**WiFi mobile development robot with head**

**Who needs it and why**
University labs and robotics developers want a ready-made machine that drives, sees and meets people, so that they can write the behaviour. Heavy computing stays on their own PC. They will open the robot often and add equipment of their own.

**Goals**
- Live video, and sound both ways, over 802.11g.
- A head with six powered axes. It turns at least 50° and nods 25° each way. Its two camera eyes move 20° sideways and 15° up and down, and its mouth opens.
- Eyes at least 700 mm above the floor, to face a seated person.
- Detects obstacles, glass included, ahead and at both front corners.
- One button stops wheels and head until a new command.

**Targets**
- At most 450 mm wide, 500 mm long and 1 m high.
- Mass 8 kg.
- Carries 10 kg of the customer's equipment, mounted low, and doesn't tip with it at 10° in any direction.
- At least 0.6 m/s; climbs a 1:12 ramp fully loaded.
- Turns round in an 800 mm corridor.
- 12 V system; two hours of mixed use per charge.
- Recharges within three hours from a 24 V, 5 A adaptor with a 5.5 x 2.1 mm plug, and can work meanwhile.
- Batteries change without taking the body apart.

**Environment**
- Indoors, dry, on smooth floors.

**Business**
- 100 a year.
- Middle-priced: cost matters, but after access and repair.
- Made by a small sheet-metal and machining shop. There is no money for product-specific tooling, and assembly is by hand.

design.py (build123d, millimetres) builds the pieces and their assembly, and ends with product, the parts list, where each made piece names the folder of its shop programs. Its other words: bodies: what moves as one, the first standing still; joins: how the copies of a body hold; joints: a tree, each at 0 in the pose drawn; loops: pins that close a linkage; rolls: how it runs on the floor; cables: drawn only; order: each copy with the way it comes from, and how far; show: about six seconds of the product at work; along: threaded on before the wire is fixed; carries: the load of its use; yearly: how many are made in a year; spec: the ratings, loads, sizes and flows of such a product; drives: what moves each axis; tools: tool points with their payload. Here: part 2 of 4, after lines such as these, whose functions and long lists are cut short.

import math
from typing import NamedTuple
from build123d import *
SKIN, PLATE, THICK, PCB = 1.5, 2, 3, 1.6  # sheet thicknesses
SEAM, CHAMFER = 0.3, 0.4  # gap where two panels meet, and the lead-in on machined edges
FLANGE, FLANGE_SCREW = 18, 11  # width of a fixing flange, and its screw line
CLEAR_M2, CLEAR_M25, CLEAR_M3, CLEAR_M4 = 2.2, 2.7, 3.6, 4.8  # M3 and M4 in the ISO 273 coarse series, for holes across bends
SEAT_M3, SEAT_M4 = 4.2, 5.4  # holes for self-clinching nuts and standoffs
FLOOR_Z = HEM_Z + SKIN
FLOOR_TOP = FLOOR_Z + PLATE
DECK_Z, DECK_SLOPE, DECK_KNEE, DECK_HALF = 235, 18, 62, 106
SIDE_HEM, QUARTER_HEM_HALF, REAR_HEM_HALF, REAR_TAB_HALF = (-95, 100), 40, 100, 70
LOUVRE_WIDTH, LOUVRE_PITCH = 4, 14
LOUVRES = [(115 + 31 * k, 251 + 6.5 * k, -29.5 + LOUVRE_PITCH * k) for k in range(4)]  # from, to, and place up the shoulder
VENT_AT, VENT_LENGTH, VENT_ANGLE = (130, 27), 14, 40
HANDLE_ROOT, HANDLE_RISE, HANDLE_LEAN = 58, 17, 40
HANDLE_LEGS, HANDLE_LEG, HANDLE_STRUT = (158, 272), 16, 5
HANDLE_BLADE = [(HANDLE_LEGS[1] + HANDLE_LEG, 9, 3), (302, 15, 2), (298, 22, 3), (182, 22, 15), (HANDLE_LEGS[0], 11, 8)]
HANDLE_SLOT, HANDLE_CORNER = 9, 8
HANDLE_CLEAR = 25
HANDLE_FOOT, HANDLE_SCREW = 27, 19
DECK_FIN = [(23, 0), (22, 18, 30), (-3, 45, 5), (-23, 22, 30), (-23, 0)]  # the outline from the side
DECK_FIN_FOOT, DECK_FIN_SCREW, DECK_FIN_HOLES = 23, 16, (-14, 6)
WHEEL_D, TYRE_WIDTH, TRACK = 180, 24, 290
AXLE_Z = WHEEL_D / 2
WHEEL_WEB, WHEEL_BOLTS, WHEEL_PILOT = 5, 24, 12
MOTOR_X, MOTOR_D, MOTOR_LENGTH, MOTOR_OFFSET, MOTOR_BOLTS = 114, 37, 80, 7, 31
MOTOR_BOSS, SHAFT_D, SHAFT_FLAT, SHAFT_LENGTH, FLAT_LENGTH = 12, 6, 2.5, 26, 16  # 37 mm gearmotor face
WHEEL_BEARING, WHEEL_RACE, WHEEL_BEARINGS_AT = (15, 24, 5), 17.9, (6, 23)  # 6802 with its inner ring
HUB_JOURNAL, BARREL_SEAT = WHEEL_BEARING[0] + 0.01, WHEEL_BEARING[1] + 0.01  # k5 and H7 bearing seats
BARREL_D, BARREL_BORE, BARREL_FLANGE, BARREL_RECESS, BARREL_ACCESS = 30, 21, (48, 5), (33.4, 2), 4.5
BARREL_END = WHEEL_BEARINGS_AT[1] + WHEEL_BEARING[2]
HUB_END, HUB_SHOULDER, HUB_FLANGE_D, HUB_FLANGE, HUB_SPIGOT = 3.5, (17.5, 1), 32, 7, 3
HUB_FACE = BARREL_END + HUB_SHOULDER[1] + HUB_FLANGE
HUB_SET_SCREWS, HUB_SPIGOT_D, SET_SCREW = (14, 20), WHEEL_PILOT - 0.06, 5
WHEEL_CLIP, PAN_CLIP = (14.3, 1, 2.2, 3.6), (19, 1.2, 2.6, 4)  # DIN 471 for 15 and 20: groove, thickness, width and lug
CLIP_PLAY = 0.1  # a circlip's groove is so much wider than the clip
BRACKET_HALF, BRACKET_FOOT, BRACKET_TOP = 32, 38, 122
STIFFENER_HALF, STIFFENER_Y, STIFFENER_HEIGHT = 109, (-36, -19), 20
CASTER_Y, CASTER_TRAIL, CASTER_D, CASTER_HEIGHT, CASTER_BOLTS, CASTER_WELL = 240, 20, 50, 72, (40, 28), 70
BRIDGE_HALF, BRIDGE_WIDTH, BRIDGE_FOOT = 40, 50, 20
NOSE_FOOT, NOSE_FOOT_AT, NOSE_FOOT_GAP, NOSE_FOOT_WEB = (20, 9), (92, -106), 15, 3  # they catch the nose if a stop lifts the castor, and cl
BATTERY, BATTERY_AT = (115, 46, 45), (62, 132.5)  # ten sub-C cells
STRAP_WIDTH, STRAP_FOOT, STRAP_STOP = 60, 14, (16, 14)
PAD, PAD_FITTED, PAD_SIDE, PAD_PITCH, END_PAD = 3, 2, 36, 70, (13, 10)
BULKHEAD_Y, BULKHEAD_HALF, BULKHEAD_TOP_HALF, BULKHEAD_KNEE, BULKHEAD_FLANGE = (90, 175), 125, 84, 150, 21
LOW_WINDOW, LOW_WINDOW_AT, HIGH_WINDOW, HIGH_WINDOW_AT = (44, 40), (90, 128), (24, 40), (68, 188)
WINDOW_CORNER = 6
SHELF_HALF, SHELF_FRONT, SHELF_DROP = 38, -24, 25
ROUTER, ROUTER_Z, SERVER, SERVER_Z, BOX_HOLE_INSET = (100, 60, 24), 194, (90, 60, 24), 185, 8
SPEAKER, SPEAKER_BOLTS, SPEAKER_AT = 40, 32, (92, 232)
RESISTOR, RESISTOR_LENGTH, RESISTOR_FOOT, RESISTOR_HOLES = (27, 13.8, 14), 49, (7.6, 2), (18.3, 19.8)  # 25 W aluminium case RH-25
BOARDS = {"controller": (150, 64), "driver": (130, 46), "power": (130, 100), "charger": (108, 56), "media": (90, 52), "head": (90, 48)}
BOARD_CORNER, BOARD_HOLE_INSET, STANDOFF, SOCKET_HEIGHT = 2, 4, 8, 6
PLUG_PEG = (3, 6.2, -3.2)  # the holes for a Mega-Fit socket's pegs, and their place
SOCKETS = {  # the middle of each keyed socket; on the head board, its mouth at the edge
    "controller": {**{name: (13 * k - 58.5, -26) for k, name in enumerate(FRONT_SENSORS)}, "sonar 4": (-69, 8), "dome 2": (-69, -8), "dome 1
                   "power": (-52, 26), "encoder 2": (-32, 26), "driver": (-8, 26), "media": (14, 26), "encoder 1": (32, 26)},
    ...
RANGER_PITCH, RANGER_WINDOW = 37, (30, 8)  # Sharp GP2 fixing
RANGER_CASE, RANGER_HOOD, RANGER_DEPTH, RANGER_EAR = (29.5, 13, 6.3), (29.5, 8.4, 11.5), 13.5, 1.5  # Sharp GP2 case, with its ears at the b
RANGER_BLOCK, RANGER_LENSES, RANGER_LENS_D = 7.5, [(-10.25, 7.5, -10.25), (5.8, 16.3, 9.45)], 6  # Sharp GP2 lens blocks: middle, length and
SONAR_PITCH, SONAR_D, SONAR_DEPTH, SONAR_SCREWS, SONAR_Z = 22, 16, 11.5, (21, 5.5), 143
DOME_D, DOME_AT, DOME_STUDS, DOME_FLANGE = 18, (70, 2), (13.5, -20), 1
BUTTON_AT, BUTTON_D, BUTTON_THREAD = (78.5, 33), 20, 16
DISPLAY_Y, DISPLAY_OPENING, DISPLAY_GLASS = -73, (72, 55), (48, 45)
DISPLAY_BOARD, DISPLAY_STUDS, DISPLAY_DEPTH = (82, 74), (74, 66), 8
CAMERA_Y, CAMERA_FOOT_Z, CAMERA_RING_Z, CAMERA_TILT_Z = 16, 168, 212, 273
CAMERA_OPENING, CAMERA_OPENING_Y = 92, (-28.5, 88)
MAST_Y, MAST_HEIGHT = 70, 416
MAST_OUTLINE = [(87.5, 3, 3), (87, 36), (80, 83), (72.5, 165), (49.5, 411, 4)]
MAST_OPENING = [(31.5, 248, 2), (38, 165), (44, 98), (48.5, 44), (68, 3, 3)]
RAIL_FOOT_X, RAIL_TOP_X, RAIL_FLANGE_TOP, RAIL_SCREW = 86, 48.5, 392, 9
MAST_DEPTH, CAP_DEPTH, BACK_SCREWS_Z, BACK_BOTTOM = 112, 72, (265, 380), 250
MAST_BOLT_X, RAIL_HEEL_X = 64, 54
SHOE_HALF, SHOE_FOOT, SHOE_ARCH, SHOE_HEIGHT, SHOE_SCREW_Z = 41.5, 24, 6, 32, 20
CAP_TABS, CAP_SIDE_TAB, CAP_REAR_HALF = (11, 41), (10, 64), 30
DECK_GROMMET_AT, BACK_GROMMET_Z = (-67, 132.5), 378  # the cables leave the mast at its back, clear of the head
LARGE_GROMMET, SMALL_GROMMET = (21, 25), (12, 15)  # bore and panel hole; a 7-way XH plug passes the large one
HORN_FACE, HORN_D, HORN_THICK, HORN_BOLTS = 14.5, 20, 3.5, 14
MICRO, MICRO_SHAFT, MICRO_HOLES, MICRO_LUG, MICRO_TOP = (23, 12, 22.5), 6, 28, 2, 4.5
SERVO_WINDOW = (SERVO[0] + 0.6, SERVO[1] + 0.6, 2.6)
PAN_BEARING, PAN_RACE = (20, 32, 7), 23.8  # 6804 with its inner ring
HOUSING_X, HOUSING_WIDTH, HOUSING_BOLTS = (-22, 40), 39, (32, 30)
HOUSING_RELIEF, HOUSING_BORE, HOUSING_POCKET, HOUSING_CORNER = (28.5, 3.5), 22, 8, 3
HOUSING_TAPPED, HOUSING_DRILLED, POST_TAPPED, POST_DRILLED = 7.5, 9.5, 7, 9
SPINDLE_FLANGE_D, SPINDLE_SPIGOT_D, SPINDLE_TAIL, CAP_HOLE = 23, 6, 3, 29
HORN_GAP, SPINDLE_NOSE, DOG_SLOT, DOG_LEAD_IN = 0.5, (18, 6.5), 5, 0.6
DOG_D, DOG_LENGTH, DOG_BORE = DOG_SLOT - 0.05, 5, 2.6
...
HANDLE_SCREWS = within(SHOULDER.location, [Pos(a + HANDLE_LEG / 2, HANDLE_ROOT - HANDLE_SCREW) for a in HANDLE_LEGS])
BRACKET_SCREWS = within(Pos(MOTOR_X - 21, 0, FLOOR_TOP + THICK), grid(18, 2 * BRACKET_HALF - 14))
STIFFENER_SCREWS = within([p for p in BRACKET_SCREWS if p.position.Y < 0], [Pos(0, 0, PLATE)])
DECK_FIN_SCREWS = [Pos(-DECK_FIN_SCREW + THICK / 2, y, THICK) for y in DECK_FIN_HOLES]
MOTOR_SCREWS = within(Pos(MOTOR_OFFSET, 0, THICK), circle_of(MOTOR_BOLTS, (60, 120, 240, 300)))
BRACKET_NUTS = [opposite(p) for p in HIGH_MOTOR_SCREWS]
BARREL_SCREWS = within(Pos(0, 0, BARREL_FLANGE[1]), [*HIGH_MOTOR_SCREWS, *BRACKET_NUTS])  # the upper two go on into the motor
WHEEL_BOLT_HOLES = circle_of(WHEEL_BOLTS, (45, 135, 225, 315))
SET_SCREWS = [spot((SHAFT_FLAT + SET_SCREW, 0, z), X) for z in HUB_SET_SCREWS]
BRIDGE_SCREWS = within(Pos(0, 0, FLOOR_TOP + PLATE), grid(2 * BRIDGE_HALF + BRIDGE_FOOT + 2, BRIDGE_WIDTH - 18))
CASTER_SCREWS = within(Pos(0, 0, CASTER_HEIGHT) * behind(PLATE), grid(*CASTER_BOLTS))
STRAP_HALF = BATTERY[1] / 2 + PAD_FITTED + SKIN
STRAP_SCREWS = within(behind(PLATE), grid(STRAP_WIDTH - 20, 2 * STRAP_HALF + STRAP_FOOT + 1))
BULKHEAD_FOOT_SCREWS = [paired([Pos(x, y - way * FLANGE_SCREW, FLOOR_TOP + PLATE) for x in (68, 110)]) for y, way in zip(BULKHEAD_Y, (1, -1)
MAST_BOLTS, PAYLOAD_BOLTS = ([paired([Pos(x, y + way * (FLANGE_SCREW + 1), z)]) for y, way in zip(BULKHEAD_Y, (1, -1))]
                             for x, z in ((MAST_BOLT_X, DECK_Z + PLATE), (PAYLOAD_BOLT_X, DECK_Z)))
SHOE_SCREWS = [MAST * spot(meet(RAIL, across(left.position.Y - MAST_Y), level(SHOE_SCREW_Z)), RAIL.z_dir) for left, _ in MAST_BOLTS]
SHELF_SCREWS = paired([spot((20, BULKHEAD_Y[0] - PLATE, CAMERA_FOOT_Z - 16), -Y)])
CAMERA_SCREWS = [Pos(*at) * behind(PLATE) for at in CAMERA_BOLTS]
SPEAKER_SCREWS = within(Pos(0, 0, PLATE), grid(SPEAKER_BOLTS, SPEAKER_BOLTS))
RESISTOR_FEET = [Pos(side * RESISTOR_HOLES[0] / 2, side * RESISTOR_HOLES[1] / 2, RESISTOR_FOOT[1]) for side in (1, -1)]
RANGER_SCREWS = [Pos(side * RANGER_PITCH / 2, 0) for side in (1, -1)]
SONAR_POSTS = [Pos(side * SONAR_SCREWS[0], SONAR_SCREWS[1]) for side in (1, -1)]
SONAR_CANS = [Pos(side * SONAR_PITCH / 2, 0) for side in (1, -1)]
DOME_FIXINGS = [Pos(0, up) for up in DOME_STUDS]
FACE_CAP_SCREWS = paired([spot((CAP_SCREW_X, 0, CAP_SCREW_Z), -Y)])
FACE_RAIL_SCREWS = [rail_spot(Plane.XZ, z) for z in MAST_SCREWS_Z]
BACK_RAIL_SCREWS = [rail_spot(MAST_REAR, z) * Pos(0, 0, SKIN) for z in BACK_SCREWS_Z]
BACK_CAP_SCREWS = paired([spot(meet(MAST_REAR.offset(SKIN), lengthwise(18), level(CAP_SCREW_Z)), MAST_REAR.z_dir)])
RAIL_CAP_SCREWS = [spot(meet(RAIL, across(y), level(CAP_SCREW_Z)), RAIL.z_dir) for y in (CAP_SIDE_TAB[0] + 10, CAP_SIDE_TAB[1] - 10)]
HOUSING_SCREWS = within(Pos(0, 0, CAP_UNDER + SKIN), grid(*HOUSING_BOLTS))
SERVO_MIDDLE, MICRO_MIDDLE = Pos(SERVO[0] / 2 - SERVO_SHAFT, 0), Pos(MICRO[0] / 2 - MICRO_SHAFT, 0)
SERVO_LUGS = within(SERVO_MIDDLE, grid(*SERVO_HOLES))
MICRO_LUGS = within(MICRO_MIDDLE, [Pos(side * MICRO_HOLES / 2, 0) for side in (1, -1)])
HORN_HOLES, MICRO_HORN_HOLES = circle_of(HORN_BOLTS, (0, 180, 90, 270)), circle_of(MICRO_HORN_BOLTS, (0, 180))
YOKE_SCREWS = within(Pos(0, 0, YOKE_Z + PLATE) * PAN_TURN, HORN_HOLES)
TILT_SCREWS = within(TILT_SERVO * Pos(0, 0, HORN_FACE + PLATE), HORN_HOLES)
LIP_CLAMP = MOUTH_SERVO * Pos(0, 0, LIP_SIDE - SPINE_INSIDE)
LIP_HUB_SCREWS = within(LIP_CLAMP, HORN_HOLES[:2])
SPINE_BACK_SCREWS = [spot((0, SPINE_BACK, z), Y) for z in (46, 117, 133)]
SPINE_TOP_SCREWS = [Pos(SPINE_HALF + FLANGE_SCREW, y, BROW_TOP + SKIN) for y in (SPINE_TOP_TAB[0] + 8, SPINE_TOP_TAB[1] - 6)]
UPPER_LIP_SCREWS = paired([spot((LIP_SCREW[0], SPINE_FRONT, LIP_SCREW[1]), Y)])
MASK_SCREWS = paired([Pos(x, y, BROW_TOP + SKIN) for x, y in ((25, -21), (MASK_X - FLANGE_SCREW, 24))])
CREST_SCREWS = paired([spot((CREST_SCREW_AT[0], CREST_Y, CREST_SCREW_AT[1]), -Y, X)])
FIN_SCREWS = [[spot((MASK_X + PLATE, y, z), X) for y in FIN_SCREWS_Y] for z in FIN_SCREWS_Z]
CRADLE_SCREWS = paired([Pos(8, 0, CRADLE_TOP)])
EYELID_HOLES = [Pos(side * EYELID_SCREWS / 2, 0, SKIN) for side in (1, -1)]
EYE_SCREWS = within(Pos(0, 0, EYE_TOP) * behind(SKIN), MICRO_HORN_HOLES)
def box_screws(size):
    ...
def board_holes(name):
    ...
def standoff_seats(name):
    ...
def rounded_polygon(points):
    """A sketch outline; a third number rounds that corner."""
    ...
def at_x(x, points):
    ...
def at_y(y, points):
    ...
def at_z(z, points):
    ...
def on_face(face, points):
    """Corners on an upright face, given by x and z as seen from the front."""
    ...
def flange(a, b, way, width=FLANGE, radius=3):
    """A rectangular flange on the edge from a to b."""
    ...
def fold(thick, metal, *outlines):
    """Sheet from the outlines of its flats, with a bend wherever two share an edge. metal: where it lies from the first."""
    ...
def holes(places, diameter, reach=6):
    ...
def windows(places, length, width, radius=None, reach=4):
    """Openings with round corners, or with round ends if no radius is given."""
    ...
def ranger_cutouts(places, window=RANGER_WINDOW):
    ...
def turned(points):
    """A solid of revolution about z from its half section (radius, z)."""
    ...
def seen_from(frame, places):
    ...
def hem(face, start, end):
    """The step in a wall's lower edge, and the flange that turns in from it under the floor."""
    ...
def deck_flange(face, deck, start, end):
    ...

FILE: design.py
def make_left_side_panel():
    nose, hip = meet(SHOULDER, SIDE, OUTER_FACET), meet(SHOULDER, SIDE, HAUNCH)
    waist = meet(SHOULDER, HAUNCH, UNDER_FLAT)
    shoulder = [meet(SHOULDER, OUTER_FACET, UNDER_SLOPE), nose, hip, waist, meet(SHOULDER, UNDER_SLOPE, UNDER_FLAT)]
    step, side_hem = hem(SIDE, *SIDE_HEM)
    side = [hip, nose, meet(SIDE, OUTER_FACET, EDGE), *step, meet(SIDE, QUARTER, EDGE)]
    relief = [hip + (corner - hip).normalized() * 4 for corner in (waist, REAR_CORNER)]  # where two bends meet
    haunch = [*relief, REAR_CORNER, meet(HAUNCH, TAIL, UNDER_FLAT), waist]
    flanges = [deck_flange(SHOULDER, UNDER_SLOPE, across(-96), across(24)), deck_flange(SHOULDER, UNDER_FLAT, across(78), across(146)),
               deck_flange(HAUNCH, UNDER_FLAT, across(222), across(246))]
    with BuildPart() as part:
        fold(SKIN, -Z, shoulder, side, haunch, side_hem, *flanges)
        for start, end, up in LOUVRES:
            windows([SHOULDER.location * Pos((start + end) / 2, up)], end - start, LOUVRE_WIDTH, reach=2)
        windows([SHOULDER.location * Pos(*VENT_AT) * Rot(0, 0, VENT_ANGLE)], VENT_LENGTH, LOUVRE_WIDTH)
        windows([SHOULDER.location * Pos(a + HANDLE_LEG / 2, HANDLE_ROOT + 2) for a in HANDLE_LEGS], HANDLE_LEG + 2, 20, 1, 2)
        holes(DOMES[:1], DOME_D + 0.4)
        holes(within(DOMES[0], DOME_FIXINGS), 2.5)
        holes([*SIDE_HEM_SCREWS, *FRONT_LAP_SCREWS, *REAR_LAP_SCREWS, *HANDLE_SCREWS], CLEAR_M3, 3)
        holes(DECK_SIDE_SCREWS, SEAT_M3)
    return part.part


def make_right_side_panel():
    with BuildPart() as part:
        add(mirror(make_left_side_panel(), Plane.YZ, mode=Mode.PRIVATE))
    return part.part


def make_deck():
    knee = Plane((0, DECK_KNEE, DECK_Z), z_dir=Y)
    shoulder, haunch = SHOULDER.offset(0.7), HAUNCH.offset(0.7)  # the deck's edge covers the flanges' bends
    front, inner = FRONT.offset(-0.6), INNER_FACET.offset(-0.6)
    slope = symmetric([(*meet(SLOPE, front, inner), 2), (*meet(SLOPE, inner, shoulder), 2), meet(SLOPE, shoulder, knee)])
    flat = symmetric([meet(SLOPE, shoulder, knee), (*meet(level(DECK_Z), shoulder, haunch), 5), (*meet(level(DECK_Z), haunch, TAIL), 4)])
    start, end = CAMERA_OPENING_Y
    with BuildPart() as part:
        fold(PLATE, -Z, slope, flat)
        windows([on_deck(0, start) * Pos(0, CAMERA_OPENING) * Rot(0, 0, 90)], 2 * CAMERA_OPENING, CAMERA_OPENING)
        windows([on_deck(0, end) * Pos(0, -20)], CAMERA_OPENING, 40, 6)
        windows([DISPLAY], *DISPLAY_OPENING, 1)
        holes(within(DISPLAY, grid(*DISPLAY_STUDS)), 2.5)
        holes(BUTTONS, BUTTON_THREAD + 0.2)
        holes([TOGGLE], 5.2)
        holes([MIC], 7)
        holes([on_deck(*DECK_GROMMET_AT)], LARGE_GROMMET[1])
        holes([*DECK_FRONT_SCREWS, *paired(DECK_SIDE_SCREWS), *DECK_REAR_SCREWS, *TIE_MOUNTS], CLEAR_M3)
        holes([*MAST_BOLTS[0], *MAST_BOLTS[1], *PAYLOAD_BOLTS[0], *PAYLOAD_BOLTS[1]], CLEAR_M4)
        holes(paired(within(DECK_FINS[0], DECK_FIN_SCREWS)), SEAT_M3)
    return part.part


def make_left_handle():
    """Built in the shoulder's plane: a blade that arches over the hand's opening, on two slotted legs with their feet under the panel."""
    under, (front, rear) = -SKIN - THICK, HANDLE_LEGS
    knee, arch = Pos(0, HANDLE_ROOT, HANDLE_RISE) * Rot(HANDLE_LEAN, 0, 0), (HANDLE_CLEAR - HANDLE_RISE) / math.sin(math.radians(HANDLE_LEAN))
    outline = [(front, 0), (front + HANDLE_LEG, 0), (front + HANDLE_LEG, arch, HANDLE_CORNER), (rear, arch, HANDLE_CORNER), (rear, 0), (rear + HANDLE_LEG, 0), *HANDLE_BLADE]
    legs = [at_y(HANDLE_ROOT, [(a, under), (a + HANDLE_LEG, under), (a + HANDLE_LEG, HANDLE_RISE), (a, HANDLE_RISE)]) for a in HANDLE_LEGS]
    with BuildPart() as part:
        fold(THICK, Z, [(*(knee * Pos(a, h)).position, *r) for a, h, *r in outline], *legs, *(flange(leg[0], leg[1], -Y, HANDLE_FOOT, 4) for leg in legs))
        windows([spot((a + HANDLE_LEG / 2, HANDLE_ROOT, 0), Y, X) for a in HANDLE_LEGS], HANDLE_LEG - 2 * HANDLE_STRUT, 2 * HANDLE_SLOT, 2.5, 3 * THICK)
        holes(seen_from(SHOULDER.location, HANDLE_SCREWS), SEAT_M3)
    return part.part


def make_right_handle():
    with BuildPart() as part:
        add(mirror(make_left_handle(), Plane.YZ, mode=Mode.PRIVATE))
    return part.part


def make_left_deck_fin():
    """Its origin lies on the deck, in the middle of the blade."""
    blade = at_x(THICK / 2, DECK_FIN)
    with BuildPart() as part:
        fold(THICK, -X, blade, flange(blade[0], blade[-1], -X, DECK_FIN_FOOT, 4))
        holes(DECK_FIN_SCREWS, CLEAR_M3)
    return part.part


def make_right_deck_fin():
    with BuildPart() as part:
        add(mirror(make_left_deck_fin(), Plane.YZ, mode=Mode.PRIVATE))
    return part.part


def bulkhead(k, way):
    """A Z section from the floor to the deck; its top flange points toward way."""
    y, top = BULKHEAD_Y[k], DECK_Z - PLATE
    web = at_y(y, symmetric([(BULKHEAD_HALF, FLOOR_TOP + PLATE), (BULKHEAD_HALF, BULKHEAD_KNEE, 10), (BULKHEAD_TOP_HALF, top - 12, 10), (BULKHEAD_TOP_HALF, top)]))
    fold(PLATE, Y * way, web, flange((-BULKHEAD_TOP_HALF, y, top), (BULKHEAD_TOP_HALF, y, top), Y * way, BULKHEAD_FLANGE),
         flange((-BULKHEAD_HALF, y, FLOOR_TOP + PLATE), (BULKHEAD_HALF, y, FLOOR_TOP + PLATE), -Y * way))
    windows(LOW_WINDOWS[k], *LOW_WINDOW, WINDOW_CORNER)
    windows(HIGH_WINDOWS[k], *HIGH_WINDOW, WINDOW_CORNER)
    holes(BULKHEAD_FOOT_SCREWS[k], CLEAR_M4)
    holes([*MAST_BOLTS[k], *PAYLOAD_BOLTS[k]], SEAT_M4)


def make_front_bulkhead():
    with BuildPart() as part:
        bulkhead(0, 1)
        holes(SHELF_SCREWS, SEAT_M4)
        holes(within(ROUTER_PLACE, box_screws(ROUTER)), CLEAR_M3)
        holes(standoff_seats("media"), SEAT_M3)
    return part.part


def make_rear_bulkhead():
    with BuildPart() as part:
        bulkhead(1, -1)
        holes(within(SERVER_PLACE, box_screws(SERVER)), CLEAR_M3)
        holes([*standoff_seats("power"), *standoff_seats("charger")], SEAT_M3)
    return part.part


def make_camera_shelf():
    front, back = SHELF_FRONT - CAMERA_Y, BULKHEAD_Y[0] - CAMERA_Y
    rib = at_x(SHELF_HALF, [(front, 0), (back - 5, 0), (back - 5, -SHELF_DROP, 3), (front, -12, 3)])
    with BuildPart() as part:
        fold(PLATE, -Z, at_z(0, symmetric([(SHELF_HALF, front), (SHELF_HALF, back)])), rib, other_side(rib),
             flange((5 - SHELF_HALF, back, 0), (SHELF_HALF - 5, back, 0), -Z, SHELF_DROP))
        holes([*CAMERA_SCREWS, *seen_from(CAMERA, SHELF_SCREWS)], CLEAR_M4)
    return part.part


def make_motor_bracket():
    """Built about the axle, z along the shaft and x up."""
    floor, top = FLOOR_TOP - AXLE_Z, BRACKET_TOP - AXLE_Z
    face = at_z(THICK, [(floor, -BRACKET_HALF), (floor, BRACKET_HALF), (0, BRACKET_HALF, 10), (top, 16, 8), (top, -16, 8), (0, -BRACKET_HALF, 10)])
    with BuildPart() as part:
        fold(THICK, -Z, face, flange(face[0], face[1], -Z, BRACKET_FOOT + THICK, 4))
        holes([Pos()], MOTOR_BOSS + 0.2)
        holes(MOTOR_SCREWS, CLEAR_M3)
        holes(BRACKET_NUTS, SEAT_M3)
        holes(seen_from(DRIVES[0], BRACKET_SCREWS), CLEAR_M4)
    return part.part


def make_axle_stiffener():
    """An angle across the feet of both motor brackets, which keeps the wheels upright."""
    foot = at_z(FLOOR_TOP + THICK, symmetric([(STIFFENER_HALF, STIFFENER_Y[0]), (STIFFENER_HALF, STIFFENER_Y[1], 3)]))
    with BuildPart() as part:
        fold(PLATE, Z, foot, flange(foot[0], foot[-1], Z, STIFFENER_HEIGHT))
        holes(paired(STIFFENER_SCREWS), CLEAR_M4)
    return part.part


def circlip_groove(clip, top):
    """The groove for a circlip whose loaded face lies at top."""
    groove, thick, *_ = clip
    with BuildSketch(level(top)) as ring:
        Circle(groove / 2 + 2)
        Circle(groove / 2, mode=Mode.SUBTRACT)
    extrude(ring.sketch, amount=-thick - CLIP_PLAY, mode=Mode.SUBTRACT)


def make_wheel_hub():
    """The live axle; z = 0 is the gearhead's face."""
    journal, shoulder, rim, spigot = HUB_JOURNAL / 2, HUB_SHOULDER[0] / 2, HUB_FLANGE_D / 2, HUB_SPIGOT_D / 2
    back, end = HUB_FACE - HUB_FLANGE, HUB_FACE + HUB_SPIGOT
    with BuildPart() as part:
        turned([(SHAFT_D / 2, HUB_END), (journal, HUB_END), (journal, BARREL_END), (shoulder, BARREL_END), (shoulder, back), (rim, back),
                (rim, HUB_FACE), (spigot, HUB_FACE), (spigot, end), (SHAFT_D / 2, end)])
        circles = part.edges().filter_by(GeomType.CIRCLE)
        chamfer(circles.group_by(Axis.Z)[0] + circles.group_by(Axis.Z)[-1] + circles.group_by(SortBy.RADIUS)[-1], CHAMFER)
        circlip_groove(WHEEL_CLIP, WHEEL_BEARINGS_AT[0])
        holes(within(Pos(0, 0, HUB_FACE), WHEEL_BOLT_HOLES), 4, HUB_FLANGE + 1)
        holes(SET_SCREWS, 4, SHAFT_FLAT + SET_SCREW)
    return part.part


def make_bearing_barrel():
    """Holds a wheel's two bearings. The hub centres it on the motor's shaft before its screws are tightened."""
    rim, seat, bore, recess = BARREL_FLANGE[0] / 2, BARREL_SEAT / 2, BARREL_BORE / 2, BARREL_RECESS[0] / 2
    face, floor, inner, outer = THICK + BARREL_FLANGE[1], THICK + BARREL_RECESS[1], WHEEL_BEARINGS_AT[0] + WHEEL_BEARING[2], WHEEL_BEARINGS_AT[1]
    with BuildPart() as part:
        turned([(recess, THICK), (rim, THICK), (rim, face), (BARREL_D / 2, face), (BARREL_D / 2, BARREL_END), (seat, BARREL_END), (seat, outer),
                (bore, outer), (bore, inner), (seat, inner), (seat, floor), (recess, floor)])
        circles = part.edges().filter_by(GeomType.CIRCLE)
        chamfer(circles.group_by(Axis.Z)[-1] + circles.group_by(SortBy.RADIUS)[-1] + circles.group_by(Axis.Z)[1].sort_by(SortBy.RADIUS)[:1], CHAMFER)
        holes(BARREL_SCREWS, CLEAR_M3)
        holes([spot((BARREL_D / 2, 0, z), X) for z in HUB_SET_SCREWS], BARREL_ACCESS, BARREL_D / 2)  # for the key of the set screws
    return part.part


def hat_legs(half, width, foot, low, high):
    """The two legs of a hat section, each with its outward foot."""
    leg = at_x(half, [(-width / 2, high), (width / 2, high), (width / 2, low), (-width / 2, low)])
    side = [leg, flange(leg[2], leg[3], X, foot)]
    return [*side, *map(other_side, side)]


def make_caster_bridge():
    top = CASTER_HEIGHT + PLATE
    with BuildPart() as part:
        fold(PLATE, -Z, at_z(top, symmetric([(BRIDGE_HALF, -BRIDGE_WIDTH / 2), (BRIDGE_HALF, BRIDGE_WIDTH / 2)])),
             *hat_legs(BRIDGE_HALF, BRIDGE_WIDTH, BRIDGE_FOOT, FLOOR_TOP + PLATE, top))
        holes(BRIDGE_SCREWS, CLEAR_M4)
        holes(CASTER_SCREWS, SEAT_M4)
    return part.part


def make_nose_foot():
    """z = 0 is the underside of the floor; the screw's head lies deep in the bore."""
    rim, bore, shank, end = NOSE_FOOT[0] / 2, NOSE_FOOT[1] / 2, CLEAR_M4 / 2, NOSE_FOOT_GAP - FLOOR_Z
    with BuildPart() as part:
        turned([(shank, 0), (rim, 0), (rim, end, 3), (bore, end), (bore, -NOSE_FOOT_WEB), (shank, -NOSE_FOOT_WEB)])
    return part.part


def make_battery_strap():
    """A hat over the pack, with an arm and a stop at each of its ends; foam lines it all round."""
    top, end, arm = BATTERY[2] + 2 * PAD_FITTED + SKIN - PLATE, BATTERY[0] / 2 + PAD_FITTED + SKIN, STRAP_STOP[0] / 2
    quarter = [(STRAP_HALF, STRAP_WIDTH / 2), (arm, STRAP_WIDTH / 2, 5), (arm, end)]
    with BuildPart() as part:
        fold(SKIN, -Z, at_z(top, symmetric([*((x, -y, *r) for x, y, *r in quarter[::-1]), *quarter])), *hat_legs(STRAP_HALF, STRAP_WIDTH, STRAP_FOOT - 1, SKIN, top),
             *(flange((-arm, y, top), (arm, y, top), -Z, STRAP_STOP[1]) for y in (end, -end)))
        holes(seen_from(Rot(0, 0, 90), STRAP_SCREWS), SEAT_M3)
    return part.part


def make_battery_pad():
    with BuildPart() as part:
        with BuildSketch():
            RectangleRounded(PAD_SIDE, PAD_SIDE, 3)
        extrude(amount=PAD)
    return part.part


def make_end_pad():
    with BuildPart() as part:
        with BuildSketch():
            RectangleRounded(*END_PAD, 2)
        extrude(amount=PAD)
    return part.part


def make_display_window():
    with BuildPart() as part:
        with BuildSketch():
            RectangleRounded(*DISPLAY_BOARD, 3)
        extrude(amount=-PLATE)
        holes(grid(*DISPLAY_STUDS), 3)
    return part.part


def make_board(name, pegs=()):
    with BuildPart() as part:
        with BuildSketch():
            RectangleRounded(*BOARDS[name], BOARD_CORNER)
        extrude(amount=PCB)
        holes(board_holes(name), 3.2)
        if pegs:
            holes(pegs, PLUG_PEG[0])
    return part.part


def make_controller_board():
    return make_board("controller")


def make_driver_board():
    return make_board("driver")


def make_power_board():
    return make_board("power", within([Pos(*SOCKETS["power"][name]) for name in ("fuse", "switch")], [Pos(side * PLUG_PEG[1], PLUG_PEG[2]) for side in (1, -1)]))


def make_charger_board():
    return make_board("charger")


def make_media_board():
    return make_board("media")


def make_head_board():
    return make_board("head")


# ---------------------------------------------------------------- mast


def make_mast_face():
    with BuildPart() as part:
        with BuildSketch(Plane.XZ):
            add(rounded_polygon(symmetric([*MAST_OPENING, *MAST_OUTLINE])))
        extrude(amount=-PLATE)
        holes(within(MAST_SONAR, SONAR_CANS), SONAR_D + 0.6)
        holes(within(MAST_SONAR, SONAR_POSTS), CLEAR_M2)
        holes([*FACE_CAP_SCREWS, *paired(FACE_RAIL_SCREWS)], CLEAR_M3)
    return part.part


def make_mast_back():
    edge = [MAST_REAR.to_local_coords(meet(MAST_REAR, RAIL, level(z))) for z in (BACK_BOTTOM, MAST_OUTLINE[-1][1])]
    with BuildPart() as part:
        with BuildSketch():
            add(rounded_polygon(symmetric([(p.X, p.Y, 4) for p in edge])))
        extrude(amount=SKIN)
        holes(seen_from(MAST_REAR.location, [*BACK_CAP_SCREWS, *paired(BACK_RAIL_SCREWS)]), CLEAR_M3)
        holes(seen_from(MAST_REAR.location, [BACK_GROMMET]), LARGE_GROMMET[1])
    return part.part


def make_mast_shoe():
    """The angle on the deck that a rail is screwed to; it arches over the grommet. Its origin is the middle of the bay."""
    inside, heel = RAIL.offset(-SKIN), SHOE_HALF - SHOE_FOOT
    half = [(heel, SHOE_ARCH, 0), (heel, 0, 0), (SHOE_HALF, 0, 0), (SHOE_HALF, SHOE_HEIGHT, 4)]
    upright = [(*meet(inside, across(y), level(z)), r) for y, z, r in symmetric(half)]
    root = upright[1][0]
    with BuildPart() as part:
        fold(PLATE, -X, upright, *(flange((root, way * heel, 0), (root, way * SHOE_HALF, 0), -X, root - RAIL_HEEL_X) for way in (1, -1)))
        holes(seen_from(BAY, [left for left, _ in MAST_BOLTS]), CLEAR_M4)
        holes(seen_from(BAY, SHOE_SCREWS), SEAT_M4)
    return part.part

def make_left_mast_rail():
    front, inner, heel = across(PLATE), RAIL.offset(-FLANGE + 1), lengthwise(RAIL_HEEL_X)
    foot, low, high, top = level(SEAM), level(6), level(RAIL_FLANGE_TOP), level(MAST_HEIGHT - 3.5)
    web = [meet(RAIL, front, foot), meet(RAIL, MAST_REAR, foot), (*meet(RAIL, MAST_REAR, top), 2), (*meet(RAIL, front, top), 2)]
    front_flange = [meet(front, RAIL, low), meet(front, RAIL, high), (*meet(front, inner, high), 3), (*meet(front, inner, low), 3)]
    rear_flange = [meet(MAST_REAR, RAIL, low), meet(MAST_REAR, RAIL, high), (*meet(MAST_REAR, inner, high), 3), (*meet(MAST_REAR, inner, level(90)), 20),
                   (*meet(MAST_REAR, heel, level(25)), 10), (*meet(MAST_REAR, heel, low), 3)]
    with BuildPart() as part:
        fold(SKIN, -X, web, front_flange, rear_flange)
        holes([*FACE_RAIL_SCREWS, *BACK_RAIL_SCREWS], SEAT_M3)
        holes(RAIL_CAP_SCREWS, CLEAR_M3)
        holes(seen_from(MAST, SHOE_SCREWS), CLEAR_M4)
    return part.part


def make_right_mast_rail():
    with BuildPart() as part:
        add(mirror(make_left_mast_rail(), Plane.YZ, mode=Mode.PRIVATE))
    return part.part


def make_mast_cap():
    top, side = level(MAST_HEIGHT), RAIL.offset(-SKIN)
    half = [flange(*((x, PLATE, MAST_HEIGHT) for x in CAP_TABS), -Z), flange(*(meet(top, side, across(y)) for y in CAP_SIDE_TAB), -RAIL.y_dir)]
    rear = flange(*(meet(top, MAST_REAR, lengthwise(x)) for x in (-CAP_REAR_HALF, CAP_REAR_HALF)), -MAST_REAR.y_dir)
    with BuildPart() as part:
        fold(SKIN, -Z, symmetric([meet(top, side, across(PLATE)), meet(top, side, MAST_REAR)]), rear, *half, *map(other_side, half))
        holes(seen_from(MAST, [NECK * Pos(0, 0, CAP_UNDER)]), CAP_HOLE)
        holes(seen_from(MAST, within(NECK, HOUSING_SCREWS)), CLEAR_M3, 3)
        holes([*FACE_CAP_SCREWS, *BACK_CAP_SCREWS, *paired(RAIL_CAP_SCREWS)], SEAT_M3, 5)
    return part.part


# ---------------------------------------------------------------- neck


def make_neck_housing():
    """Its origin is the middle of the bearing seat on its top face."""
    seat_depth = PAN_BEARING[2]
    with BuildPart() as part:
        with BuildSketch():
            with Locations((sum(HOUSING_X) / 2, 0)):
                RectangleRounded(HOUSING_X[1] - HOUSING_X[0], HOUSING_WIDTH, HOUSING_CORNER)
        extrude(amount=-HOUSING_HEIGHT)
        Hole(PAN_BORE / 2, seat_depth)
        Hole(HOUSING_RELIEF[0] / 2, seat_depth + HOUSING_RELIEF[1])
        Hole(HOUSING_BORE / 2)
        chamfer(part.edges().group_by(Axis.Z)[-1].filter_by(GeomType.CIRCLE).sort_by(SortBy.RADIUS)[-1], CHAMFER)
        windows([Pos(0, 0, -HOUSING_HEIGHT) * SERVO_MIDDLE], *SERVO_WINDOW, HOUSING_POCKET)
        tapped = [*grid(*HOUSING_BOLTS), *within(Pos(0, 0, -HOUSING_HEIGHT), SERVO_LUGS)]
        holes(tapped, 3, HOUSING_TAPPED)
        holes(tapped, 2.5, HOUSING_DRILLED)
    return part.part


def make_neck_spindle():
    """z = 0 is the underside of its bearing."""
    width, (nose_d, nose) = PAN_BEARING[2], SPINDLE_NOSE
    half, end = DOG_SLOT / 2, -SPINDLE_TAIL - nose
    with BuildPart() as part:
        with Locations((0, 0, -SPINDLE_TAIL)):
            Cylinder(PAN_JOURNAL / 2, SPINDLE_TAIL + width, align=LOW)
            chamfer(part.edges().group_by(Axis.Z)[0], CHAMFER)
            Cylinder(nose_d / 2, nose, align=HIGH)
        with Locations((0, 0, width)):
            Cylinder(SPINDLE_FLANGE_D / 2, SPINDLE_HEIGHT - width, align=LOW)
        with Locations((0, 0, SPINDLE_HEIGHT)):
            Cylinder(SPINDLE_SPIGOT_D / 2, PLATE, align=LOW)
        chamfer(part.edges().group_by(Axis.Z)[0] + part.edges().group_by(Axis.Z)[-1], CHAMFER)
        circlip_groove(PAN_CLIP, 0)
        holes(within(Pos(0, 0, SPINDLE_HEIGHT), HORN_HOLES), 3, POST_TAPPED)
        holes(within(Pos(0, 0, SPINDLE_HEIGHT), HORN_HOLES), 2.5, POST_DRILLED)
        with BuildSketch(Plane.YZ):
            add(rounded_polygon(symmetric([(half + DOG_LEAD_IN, end), (half, end + DOG_LEAD_IN), (half, -SPINDLE_TAIL)])))
        extrude(amount=nose_d, both=True, mode=Mode.SUBTRACT)
    return part.part


def make_drive_dog():
    with BuildPart() as part:
        Cylinder(DOG_D / 2, DOG_LENGTH, align=LOW)
        chamfer(part.edges().sort_by(Axis.Z)[-1], CHAMFER)
        Hole(DOG_BORE / 2)
    return part.part


def make_neck_yoke():
    outside, idler, (knee_x, knee_z) = -HORN_X - PLATE, IDLER_X + PLATE, YOKE_KNEE
    shield_y = YOKE_FRONT + 8
    base = at_z(YOKE_Z, [(knee_x, YOKE_HALF), (idler, YOKE_HALF), (idler, YOKE_FRONT), (-idler, YOKE_FRONT), (-idler, shield_y), (knee_x, -YOKE_HALF)])
    slant = [(knee_x, -YOKE_HALF, YOKE_Z), (knee_x, YOKE_HALF, YOKE_Z), (outside, YOKE_HALF, knee_z), (outside, -YOKE_HALF, knee_z)]
    horn_cheek = at_x(outside, [(-YOKE_HALF, knee_z), (YOKE_HALF, knee_z), (YOKE_HALF, 12, 11), (-YOKE_HALF, 12, 11)])
    idler_cheek = at_x(idler, [(-YOKE_HALF, YOKE_Z), (YOKE_HALF, YOKE_Z), (9, 9, 7), (-9, 9, 7)])
    shield = at_y(YOKE_FRONT, symmetric([(idler, YOKE_Z), (idler, -23, 3), (13, YOKE_SHIELD_TOP, 3)]))
    with BuildPart() as part:
        fold(PLATE, Z, base, slant, horn_cheek, idler_cheek, shield)
        holes([Pos(0, 0, YOKE_Z)], SPINDLE_SPIGOT_D + 0.2, 3)
        holes(YOKE_SCREWS, CLEAR_M3, 3)
        holes(TILT_SCREWS, CLEAR_M25, 3)
        with Locations(spot((idler, 0, 0), X)):
            CounterSinkHole(IDLER_SEAT / 2, IDLER_LEAD_IN / 2, 3, 90)
        holes([spot((0, YOKE_FRONT, YOKE_PEEP[1]), Y)], YOKE_PEEP[0], 3)
        holes([spot((x, YOKE_FRONT, z), Y) for x, z in YOKE_PERFORATIONS], YOKE_PERFORATION, 3)
    return part.part


# ---------------------------------------------------------------- head


def spine_plate(side, back, servos):
    """One side of the spine, with a throat and a pivot lug for the eye cradle, a window for each servo, and a toe and a heel as stops."""
    x, tab_z, (throat_y, throat_low, throat_high) = side * SPINE_HALF, BROW_TOP - SKIN, SPINE_THROAT
    (heel_start, heel_end, heel_z), (toe_y, toe_low, toe_high) = SPINE_HEEL, SPINE_TOE
    web = at_x(x, [(SPINE_FRONT, toe_high), (toe_y, toe_high, 3), (toe_y, toe_low, 1), (SPINE_FRONT, toe_low + 1), (SPINE_FRONT, SPINE_BOTTOM),
                   (heel_start - 10, SPINE_BOTTOM, 5), (heel_start, heel_z, 5), (heel_end, heel_z, 3), (back, -10, 3), (back, tab_z),
                   (SPINE_TOP_TAB[0], tab_z), (SPINE_TOP_TAB[0], throat_high, 3), (throat_y, throat_high, 5), (throat_y, throat_low, 5),
                   (PIVOT_Y + PIVOT_LUG, throat_low, 3), (PIVOT_Y + PIVOT_LUG, EYE_Z + PIVOT_LUG, 6), (PIVOT_Y - PIVOT_LUG, EYE_Z + PIVOT_LUG, 6),
                   (PIVOT_Y - PIVOT_LUG, throat_low - 1, 5), (SPINE_FRONT, throat_low - PIVOT_LUG)])
    low, high, length = SPINE_KEEPERS[side]
    fold(SKIN, -X * side, web,
         flange(*((x, y, tab_z) for y in SPINE_TOP_TAB), X * side),
         flange((x, SPINE_FRONT, UPPER_LIP_SIDE[0] + 1), (x, SPINE_FRONT, UPPER_LIP_SIDE[1] + 1), X * side, LIP_SCREW[0] + 6 - SPINE_HALF),
         flange((x, SPINE_FRONT, low), (x, SPINE_FRONT, high), -X * side, length, 1.5),
         *(flange((x, back, start), (x, back, end), -X * side, SPINE_HALF + 8) for start, end in SPINE_BACK_TABS))
    windows(within(servos, [SERVO_MIDDLE]), *SERVO_WINDOW, 2)
    holes(within(servos, SERVO_LUGS), 3.2, 2)
    holes(UPPER_LIP_SCREWS, CLEAR_M3, 2)
    holes([*paired(SPINE_TOP_SCREWS), spot((x, PIVOT_Y, EYE_Z), X)], SEAT_M3, 4)


def make_left_spine_plate():
    with BuildPart() as part:
        spine_plate(1, SPINE_BACK - SKIN, [MOUTH_SERVO, CRANK_SERVO])
        holes([*SPINE_BACK_SCREWS, spot((SPINE_HALF, 0, 0), X)], SEAT_M3, 4)
    return part.part


def make_right_spine_plate():
    with BuildPart() as part:
        spine_plate(-1, SPINE_BACK, [TILT_SERVO])
        holes([*SPINE_BACK_SCREWS, spot((-SPINE_HALF, 0, MOUTH_Z), X)], CLEAR_M3, 4)
    return part.part


def lip_walls(middle, side):
    """The face of a lip, and the facet that turns back from it."""
    facet_y = LIP_FRONT + LIP_SIDE - LIP_HALF
    return (at_y(LIP_FRONT, symmetric([(LIP_HALF, z) for z in middle])),
            [(LIP_HALF, LIP_FRONT, middle[0]), (LIP_SIDE, facet_y, side[0]), (LIP_SIDE, facet_y, side[1]), (LIP_HALF, LIP_FRONT, middle[1])], facet_y)


def make_upper_lip():
    face, corner, facet_y = lip_walls(UPPER_LIP, UPPER_LIP_SIDE)
    side = flange(corner[1], corner[2], Y, 12, 2)
    roof = at_z(UPPER_LIP[1], symmetric([(LIP_ROOF, LIP_FRONT), (LIP_ROOF, SPINE_FRONT - SKIN)]))
    with BuildPart() as part:
        fold(SKIN, Y, face, corner, side, other_side(corner), other_side(side), roof, flange(roof[1], roof[2], -Z, UPPER_LIP[1] - UPPER_LIP[0]))
        holes(UPPER_LIP_SCREWS, SEAT_M3, 4)
    return part.part


def make_lower_lip():
    face, corner, facet_y = lip_walls(LOWER_LIP, LOWER_LIP_SIDE)
    eye = HORN_D / 2 + 1
    arm = at_x(LIP_SIDE, [(facet_y, LOWER_LIP_SIDE[0]), (eye, MOUTH_Z - eye + 1, 9), (eye, MOUTH_Z + eye - 1, 9), (facet_y, LOWER_LIP_SIDE[1])])
    with BuildPart() as part:
        fold(SKIN, Y, face, corner, arm, other_side(corner), other_side(arm))
        holes([LIP_CLAMP], CLEAR_M4)
        holes(LIP_HUB_SCREWS, CLEAR_M25)
        holes([spot((-LIP_SIDE, 0, MOUTH_Z), X)], PIVOT_D)
    return part.part


def make_lip_hub():
    with BuildPart() as part:
        Cylinder(HORN_D / 2, LIP_HUB, align=LOW)
        chamfer(part.edges().filter_by(GeomType.CIRCLE), CHAMFER)
        holes(HORN_HOLES[:2], CLEAR_M25, LIP_HUB)
        holes([Pos(0, 0, LIP_HUB)], 4, POST_TAPPED)
        holes([Pos(0, 0, LIP_HUB)], 3.3, POST_DRILLED)
    return part.part


def make_lip_post():
    with BuildPart() as part:
        Cylinder(LIP_POST_D / 2, LIP_POST, align=LOW)
        chamfer(part.edges().filter_by(GeomType.CIRCLE), CHAMFER)
        holes([Pos(), Pos(0, 0, LIP_POST)], 3, POST_TAPPED)
        holes([Pos(), Pos(0, 0, LIP_POST)], 2.5, POST_DRILLED)
    return part.part


def make_crest():
    half = CREST[0][0]
    shelf = at_z(BROW_TOP, symmetric([(half, CREST_Y), (half, CREST_Y + 6), (CREST_SHELF_HALF, -2, 5), (CREST_SHELF_HALF, SPINE_BACK, 8)]))
    crest = at_y(CREST_Y, symmetric([(half, BROW_TOP), (*CREST[0], 2), (*CREST[1], 20)]))
    with BuildPart() as part:
        fold(SKIN, Z, shelf, crest)
        holes([*paired(SPINE_TOP_SCREWS), *MASK_SCREWS], CLEAR_M3)
        holes(seen_from(NECK, standoff_seats("head")), SEAT_M3)
        holes(CREST_GROMMETS, SMALL_GROMMET[1])
        holes(CREST_SCREWS, CLEAR_M2, 3)
    return part.part


def make_brow_mask():
    (flat_x, _), (temple_x, _), _ = BROW_PLAN
    low = MASK_SPLIT + SEAM
    front = at_y(MASK_Y, symmetric([(flat_x, BROW_TOP), (flat_x, BROW_LOW), (NOSE_ROOT, BROW_LOW, 2), (NOSE_HALF, NOSE_Z[0], 2), (NOSE_HALF, NOSE_Z[1])]))
    nose = symmetric([(NOSE_HALF, MASK_Y, NOSE_Z[1]), (*NOSE_TIP, 2)])
    brow = on_face(BROW_FACET, [(flat_x, BROW_LOW), (temple_x, BROW_LOW), (temple_x, BROW_HORN), (BROW_STEP_X, BROW_TOP, 3), (flat_x, BROW_TOP)])
    temple = on_face(TEMPLE, [(temple_x, BROW_LOW), (EYE_CORNER_X, BROW_LOW, 2), (EYE_CORNER_X, low, 1), (MASK_X, low), (MASK_X, BROW_CORNER), (temple_x, BROW_HORN)])
    side = at_x(MASK_X, [(TEMPLE_Y, low), (MASK_BACK, low, 2), (MASK_BACK, BROW_TOP), (8, BROW_TOP), (TEMPLE_Y + 6, BROW_CORNER, 3), (TEMPLE_Y, BROW_CORNER)])
    half = [brow, temple, side, flange((MASK_X, 16, BROW_TOP), (MASK_X, MASK_BACK, BROW_TOP), -X)]
    with BuildPart() as part:
        fold(SKIN, Y, front, nose, flange((1 - flat_x, MASK_Y, BROW_TOP), (flat_x - 1, MASK_Y, BROW_TOP), Y, 29), *half, *map(other_side, half))
        ranger_cutouts([BROW_RANGER])
        holes([*MASK_SCREWS, *paired(FIN_SCREWS[0])], SEAT_M3, 4)
    return part.part


def make_left_cheek():
    inner_x, inner_low, inner_high = CHEEK_INNER
    knee, top = meet(TEMPLE, lengthwise(CHEEK_KNEE_X), Plane.XY), MASK_SPLIT - SEAM
    knees = [(CHEEK_KNEE_X, z) for z in CHEEK_KNEE_Z]
    front = on_face(facet((inner_x, CHEEK_INNER_Y), (knee.X, knee.Y)), [(*CHEEK_TIP, 1.5), *knees, (inner_x, inner_high, 1.5), (inner_x, inner_low, 10)])
    temple = on_face(TEMPLE, [knees[0], (MASK_X, CHEEK_LOW), (MASK_X, top), knees[1]])
    side = at_x(MASK_X, [(TEMPLE_Y, CHEEK_LOW), (TEMPLE_Y + 10, CHEEK_LOW, 10), (MASK_BACK, 76, 5), (MASK_BACK, top, 2), (TEMPLE_Y, top)])
    with BuildPart() as part:
        fold(SKIN, Y, front, temple, side)
        holes([spot(p, TEMPLE.z_dir) for p in on_face(TEMPLE, CHEEK_HOLES)], CHEEK_HOLE_D, 2)
        holes(FIN_SCREWS[1], SEAT_M3, 4)
    return part.part


def make_right_cheek():
    with BuildPart() as part:
        add(mirror(make_left_cheek(), Plane.YZ, mode=Mode.PRIVATE))
    return part.part


def make_fin():
    with BuildPart() as part:
        with BuildSketch(Plane.YZ):
            add(rounded_polygon(FIN))
            with Locations(*[(y, z) for y in FIN_SCREWS_Y for z in FIN_SCREWS_Z]):
                Circle(CLEAR_M3 / 2, mode=Mode.SUBTRACT)
        extrude(amount=PLATE)
    return part.part


def make_cradle_bar():
    front, back = CRADLE_Y
    length, width = MICRO[0] + 0.4, MICRO[1] + 0.4
    with BuildPart() as part:
        fold(SKIN, -Z, at_z(CRADLE_TOP, symmetric([(CRADLE_HALF, front), (CRADLE_HALF, back, 4)])),
             flange((-CRADLE_HALF, front, CRADLE_TOP), (CRADLE_HALF, front, CRADLE_TOP), -Z, CRADLE_TOP - CRADLE_LOW, 1.5))
        windows([Pos(0, width / 2) * p for p in within(EYE_SERVOS, [MICRO_MIDDLE])], length, 2 * width, 0.8)  # the servos slide in from the rear
        holes(within(EYE_SERVOS, MICRO_LUGS), 2.1, 3)
        holes(CRADLE_SCREWS, CLEAR_M3)
        holes(within(EYELIDS, EYELID_HOLES), CLEAR_M2, 4)
    return part.part


def make_eyelid():
    with BuildPart() as part:
        with BuildSketch():
            RectangleRounded(*EYELID, 1)
        extrude(amount=SKIN)
        holes(EYELID_HOLES, CLEAR_M2)
    return part.part


def make_cradle_yoke():
    top, half = CRADLE_TOP - SKIN, 9
    nose = PIVOT_Y - PIVOT_LUG
    ear = [(half, top), (half, 6, 5), (PIVOT_Y + 4, -PIVOT_LUG, 6), (nose, -PIVOT_LUG, 6), (nose, 5, 6), (-half, 13, 5), (-half, top)]
    with BuildPart() as part:
        fold(SKIN, -Z, flange((CRADLE_EAR_X, -half, top), (CRADLE_EAR_X, half, top), -X, CRADLE_EAR_X + FLOATING_EAR_X, 0), at_x(CRADLE_EAR_X, ear), at_x(-FLOATING_EAR_X, ear))
        holes([*paired([spot((CRADLE_EAR_X, PIVOT_Y, 0), X)]), spot(CRADLE_PIN + X * CRADLE_EAR_X, X)], PIVOT_D, 3)
        holes([spot(CRADLE_PIN - X * FLOATING_EAR_X, X)], LINK_ACCESS, 3)
        holes(CRADLE_SCREWS, SEAT_M3)
    return part.part


def make_eye_crank():
    with BuildPart() as part:
        with BuildSketch():
            add(rounded_polygon([(-HORN_D / 2 - 1, -7, 5), (CRANK + 5, -5, 4.5), (CRANK + 5, 5, 4.5), (-HORN_D / 2 - 1, 7, 5)]))
        extrude(amount=SKIN)
        holes(HORN_HOLES[:2], CLEAR_M25)
        holes([Pos(CRANK, 0)], PIVOT_D)
    return part.part


def make_eye_link():
    with BuildPart() as part:
        with BuildSketch():
            with Locations((LINK_CENTRES / 2, 0)):
                SlotCenterToCenter(LINK_CENTRES, LINK_DEPTH)
        extrude(amount=LINK_WIDTH)
        Box(2 * LINK_RELIEF[0], 2 * LINK_DEPTH, LINK_RELIEF[1], align=LOW, mode=Mode.SUBTRACT)
        holes([Pos(), Pos(LINK_CENTRES, 0)], 3, LINK_WIDTH)
    return part.part


def make_eye_plate():
    face = at_y(EYE_FACE, symmetric([(EYE_HALF - 5, EYE_LOW, 2), (EYE_HALF, EYE_LOW + 5, 2), (EYE_HALF, EYE_TOP, 2)]))
    x, z, length, width = EYE_SLOT
    with BuildPart() as part:
        fold(SKIN, Y, face, flange((-10, EYE_FACE, EYE_TOP), (10, EYE_FACE, EYE_TOP), Y, 6 - EYE_FACE))
        holes([spot((0, EYE_FACE, 0), Y)], EYE_RING_BORE, 3)
        windows(paired([spot((x, EYE_FACE, z), Y, Z)]), length, width)
        holes(EYE_SCREWS, CLEAR_M2, 3)
    return part.part


def make_eye_ring():
    with BuildPart() as part:
        Cylinder(EYE_RING_D / 2, EYE_RING, align=LOW)
        chamfer(part.edges().filter_by(GeomType.CIRCLE), CHAMFER)
        with Locations((0, 0, EYE_RING)):
            CounterBoreHole(EYE_RING_BORE / 2, EYE_RING_RECESS[0] / 2, EYE_RING_RECESS[1])
        with PolarLocations((EYE_RING_D + EYE_FLUTE_D) / 2 - EYE_FLUTE_DEPTH, EYE_FLUTES):
            Cylinder(EYE_FLUTE_D / 2, EYE_RING, align=LOW, mode=Mode.SUBTRACT)
    return part.part


# ---------------------------------------------------------------- bought units


def make_gearmotor():
    """37 mm gearhead, motor can and encoder cap; the face is at z = 0 and the shaft on the axis."""
    with BuildPart() as part:
        with Locations((MOTOR_OFFSET, 0)):
            Cylinder(MOTOR_D / 2, 28, align=HIGH)
            Cylinder(MOTOR_D / 2 - 1.5, MOTOR_LENGTH, align=HIGH)
            with Locations((0, 0, 16 - MOTOR_LENGTH)):
                Cylinder(MOTOR_D / 2 - 0.5, 16, align=HIGH)
        Cylinder(MOTOR_BOSS / 2, THICK, align=LOW)
        Hole(SHAFT_D / 2 + 0.02, 12)
        holes(within(Pos(0, 0, -THICK), MOTOR_SCREWS), 3, 7)
    return part.part


def make_motor_shaft():
    with BuildPart() as part:
        with Locations((0, 0, -12)):
            Cylinder(SHAFT_D / 2 - 0.01, SHAFT_LENGTH + 12, align=LOW)
        chamfer(part.edges().sort_by(Axis.Z)[-1], 0.4)
        with Locations((SHAFT_FLAT + 1, 0, SHAFT_LENGTH - FLAT_LENGTH)):
            Box(2, SHAFT_D, SHAFT_LENGTH, align=LOW, mode=Mode.SUBTRACT)
    return part.part


RIM_R = WHEEL_D / 2 - 14


def make_wheel():
    web, half = MOTOR_X + HUB_FACE - TRACK / 2, TYRE_WIDTH / 2 - 1
    with BuildPart() as part:
        turned([(WHEEL_PILOT / 2, web), (RIM_R - 5, web), (RIM_R - 5, -half), (RIM_R, -half), (RIM_R, half), (RIM_R - 5, half),
                (RIM_R - 5, web + WHEEL_WEB), (WHEEL_PILOT / 2, web + WHEEL_WEB)])
        holes(circle_of(96, range(0, 360, 60)), 34, TYRE_WIDTH)
        holes(WHEEL_BOLT_HOLES, CLEAR_M4, TYRE_WIDTH)
    return part.part


def make_tyre():
    half = TYRE_WIDTH / 2
    with BuildPart() as part:
        with BuildSketch(Plane.XZ):
            with BuildLine():
                Polyline((AXLE_Z - half, -half), (RIM_R, -half), (RIM_R, half), (AXLE_Z - half, half))
                ThreePointArc((AXLE_Z - half, half), (AXLE_Z, 0), (AXLE_Z - half, -half))
            make_face()
        revolve(axis=Axis.Z)
    return part.part


def make_caster_plate():
    with BuildPart() as part:
        with BuildSketch(level(CASTER_HEIGHT)):
            RectangleRounded(CASTER_BOLTS[0] + 12, CASTER_BOLTS[1] + 12, 5)
        extrude(amount=-PLATE)
        with Locations((0, 0, CASTER_HEIGHT)):
            Cylinder(15, 6, align=HIGH)
            Cylinder(4, 9, align=HIGH)
        holes(CASTER_SCREWS, CLEAR_M4)
    return part.part


def make_caster_fork():
    crown, axle = CASTER_HEIGHT - 6, CASTER_D / 2
    with BuildPart() as part:
        with BuildSketch(Plane.YZ):
            add(rounded_polygon([(-10, crown), (10, crown), (CASTER_TRAIL + 8, axle + 6, 8), (CASTER_TRAIL + 6, axle - 7, 5), (CASTER_TRAIL - 8, axle - 7, 5), (-10, crown - 12, 8)]))
        extrude(amount=12, both=True)
        with Locations((0, 0, crown - 3)):
            Box(20, 2 * CASTER_D, CASTER_HEIGHT, align=HIGH, mode=Mode.SUBTRACT)
            Cylinder(16, 3, align=LOW)
            Hole(4.05, 3)
        with Locations(spot((0, CASTER_TRAIL, axle), X)):
            Cylinder(3, 26)
    return part.part


def make_caster_wheel():
    with BuildPart() as part:
        Cylinder(CASTER_D / 2, 18)
        fillet(part.edges().filter_by(GeomType.CIRCLE), 5)
        Cylinder(7, 19.6)
        Hole(3.05)
    return part.part


def make_battery():
    with BuildPart() as part:
        Box(*BATTERY, align=LOW)
        fillet(part.edges().filter_by(Axis.X), 5)
    return part.part


def network_box(size):
    """A network unit with tapped holes in its underside, and sockets in both ends."""
    with BuildPart() as part:
        Box(*size, align=LOW)
        fillet(part.edges().filter_by(Axis.Z), 4)
        with Locations((0, 0, size[2] / 2)):
            with GridLocations(size[0], 17, 2, 3):
                Box(8, 12, 10, mode=Mode.SUBTRACT)
        holes(within(Pos(0, 0, PLATE), box_screws(size)), 3, 6)
    return part.part


def make_speaker():
    with BuildPart() as part:
        with BuildSketch():
            RectangleRounded(SPEAKER, SPEAKER, 4)
        extrude(amount=PLATE)
        turned([(0, 0), (18, 0), (18, 4), (11, 11), (11, 17), (0, 17)])
        Cone(16, 5, 7, align=LOW, mode=Mode.SUBTRACT)
        holes(SPEAKER_SCREWS, CLEAR_M3)
    return part.part


def make_power_resistor():
    """Wirewound resistor in a ribbed aluminium case, with two feet and a solder tag at each end."""
    (length, width, height), (foot, thick) = RESISTOR, RESISTOR_FOOT
    with BuildPart() as part:
        Box(length, width, height, align=LOW)
        chamfer(part.edges().filter_by(Axis.X).group_by(Axis.Z)[-1], 2)
        with Locations((0, 0, height)):
            with GridLocations(0, 2.5, 1, 3):
                Box(length, 1, 1.2, align=HIGH, mode=Mode.SUBTRACT)
        with Locations(*RESISTOR_FEET):
            Box(foot + 1, foot, thick, align=HIGH)
        with Locations(spot((0, 0, height / 2), X)):
            Cylinder(1, RESISTOR_LENGTH)
        holes(RESISTOR_FEET, 3.2)
    return part.part


def make_ranger():
    """Sharp GP2 infrared ranger; z = 0 is the back of its ears."""
    with BuildPart() as part:
        with BuildSketch():
            SlotCenterToCenter(RANGER_PITCH, 7.5)
        extrude(amount=RANGER_EAR)
        Box(*RANGER_CASE, align=LOW)
        Box(*RANGER_HOOD, align=LOW)
        with Locations((0, 9.4)):
            Box(10, 6, 6, align=LOW)  # keyed socket
        for middle, length, lens in RANGER_LENSES:
            with Locations((middle, 0)):
                Box(length, RANGER_BLOCK, RANGER_DEPTH, align=LOW)
            holes([Pos(lens, 0, RANGER_DEPTH)], RANGER_LENS_D, 0.6)
        holes(RANGER_SCREWS, 3.2, RANGER_DEPTH)
    return part.part


def make_sonar_board():
    """Sonar module on two tapped posts; z = 0 is the outside of the panel."""
    with BuildPart() as part:
        with Locations((0, 0, -SONAR_DEPTH)):
            Box(2 * SONAR_SCREWS[0] + 6, 22, PCB, align=HIGH)
            with Locations(*SONAR_POSTS):
                Cylinder(2, SONAR_DEPTH - SKIN, align=LOW)
            with Locations((0, -7, -PCB)):
                Box(10, 4.5, 6, align=HIGH)  # keyed socket
        holes(within(Pos(0, 0, -SKIN), SONAR_POSTS), 2, 7)
    return part.part


def make_sonar_can():
    r, top = SONAR_D / 2, SONAR_DEPTH + 1
    with BuildPart() as part:
        turned([(0, 0), (r, 0), (r, top, 0.6), (r - 1.8, top), (r - 1.8, top - 3), (0, top - 3)])
    return part.part


def make_sonar_mesh():
    with BuildPart() as part:
        turned([(1.5, 0), (SONAR_D / 2 - 1.8, 0), (SONAR_D / 2 - 1.8, 2), (1.5, 2)])
    return part.part


def make_motion_sensor():
    """Body-heat sensor under a Fresnel dome; z = 0 is the outside of the shoulder."""
    with BuildPart() as part:
        turned([(0, -SKIN), (DOME_D / 2, -SKIN), (DOME_D / 2, 7, 7), (0, 7)])
        with Locations((0, -8.5, -SKIN)):
            Box(DOME_D + 2, 50, DOME_FLANGE + PCB, align=HIGH)
        with Locations((0, -29, -SKIN - DOME_FLANGE - PCB)):
            Box(8, 4.5, 6, align=HIGH)  # keyed socket
        holes(DOME_FIXINGS, CLEAR_M25)
    return part.part


def make_button():
    with BuildPart() as part:
        turned([(0, -26), (6, -26), (6, -16), (BUTTON_THREAD / 2, -16), (BUTTON_THREAD / 2, 0), (BUTTON_D / 2, 0), (BUTTON_D / 2, 2, 0.8),
                (BUTTON_D / 2 - 1.5, 2), (BUTTON_D / 2 - 2, 6, 3.5), (0, 6.5)])
    return part.part


def make_display():
    """Display module; z = 0 is the front of its bezel."""
    with BuildPart() as part:
        Box(DISPLAY_OPENING[0] + 4, DISPLAY_OPENING[1] + 2, DISPLAY_DEPTH, align=HIGH)
        with Locations((0, 0, -DISPLAY_DEPTH)):
            Box(*DISPLAY_BOARD, PCB, align=HIGH)
        with Locations((0, DISPLAY_BOARD[1] / 2 - 5, -DISPLAY_DEPTH - PCB)):
            Box(26, 4.5, 6, align=HIGH)  # keyed socket
        with Locations((0, -4)):
            Box(*DISPLAY_GLASS, 1.5, align=HIGH, mode=Mode.SUBTRACT)
        holes(grid(*DISPLAY_STUDS), CLEAR_M25, 12)
    return part.part


def make_display_glass():
    with BuildPart() as part:
        with Locations((0, -4, -0.5)):
            Box(*DISPLAY_GLASS, 1, align=HIGH)
    return part.part


def make_toggle():
    with BuildPart() as part:
        turned([(0, -PLATE), (2.5, -PLATE), (2.5, 3), (1.3, 3), (1.9, 12, 1.5), (0, 12)])
        with Locations((0, 0, -PLATE)):
            Box(8, 5.2, 11, align=HIGH)
    return part.part
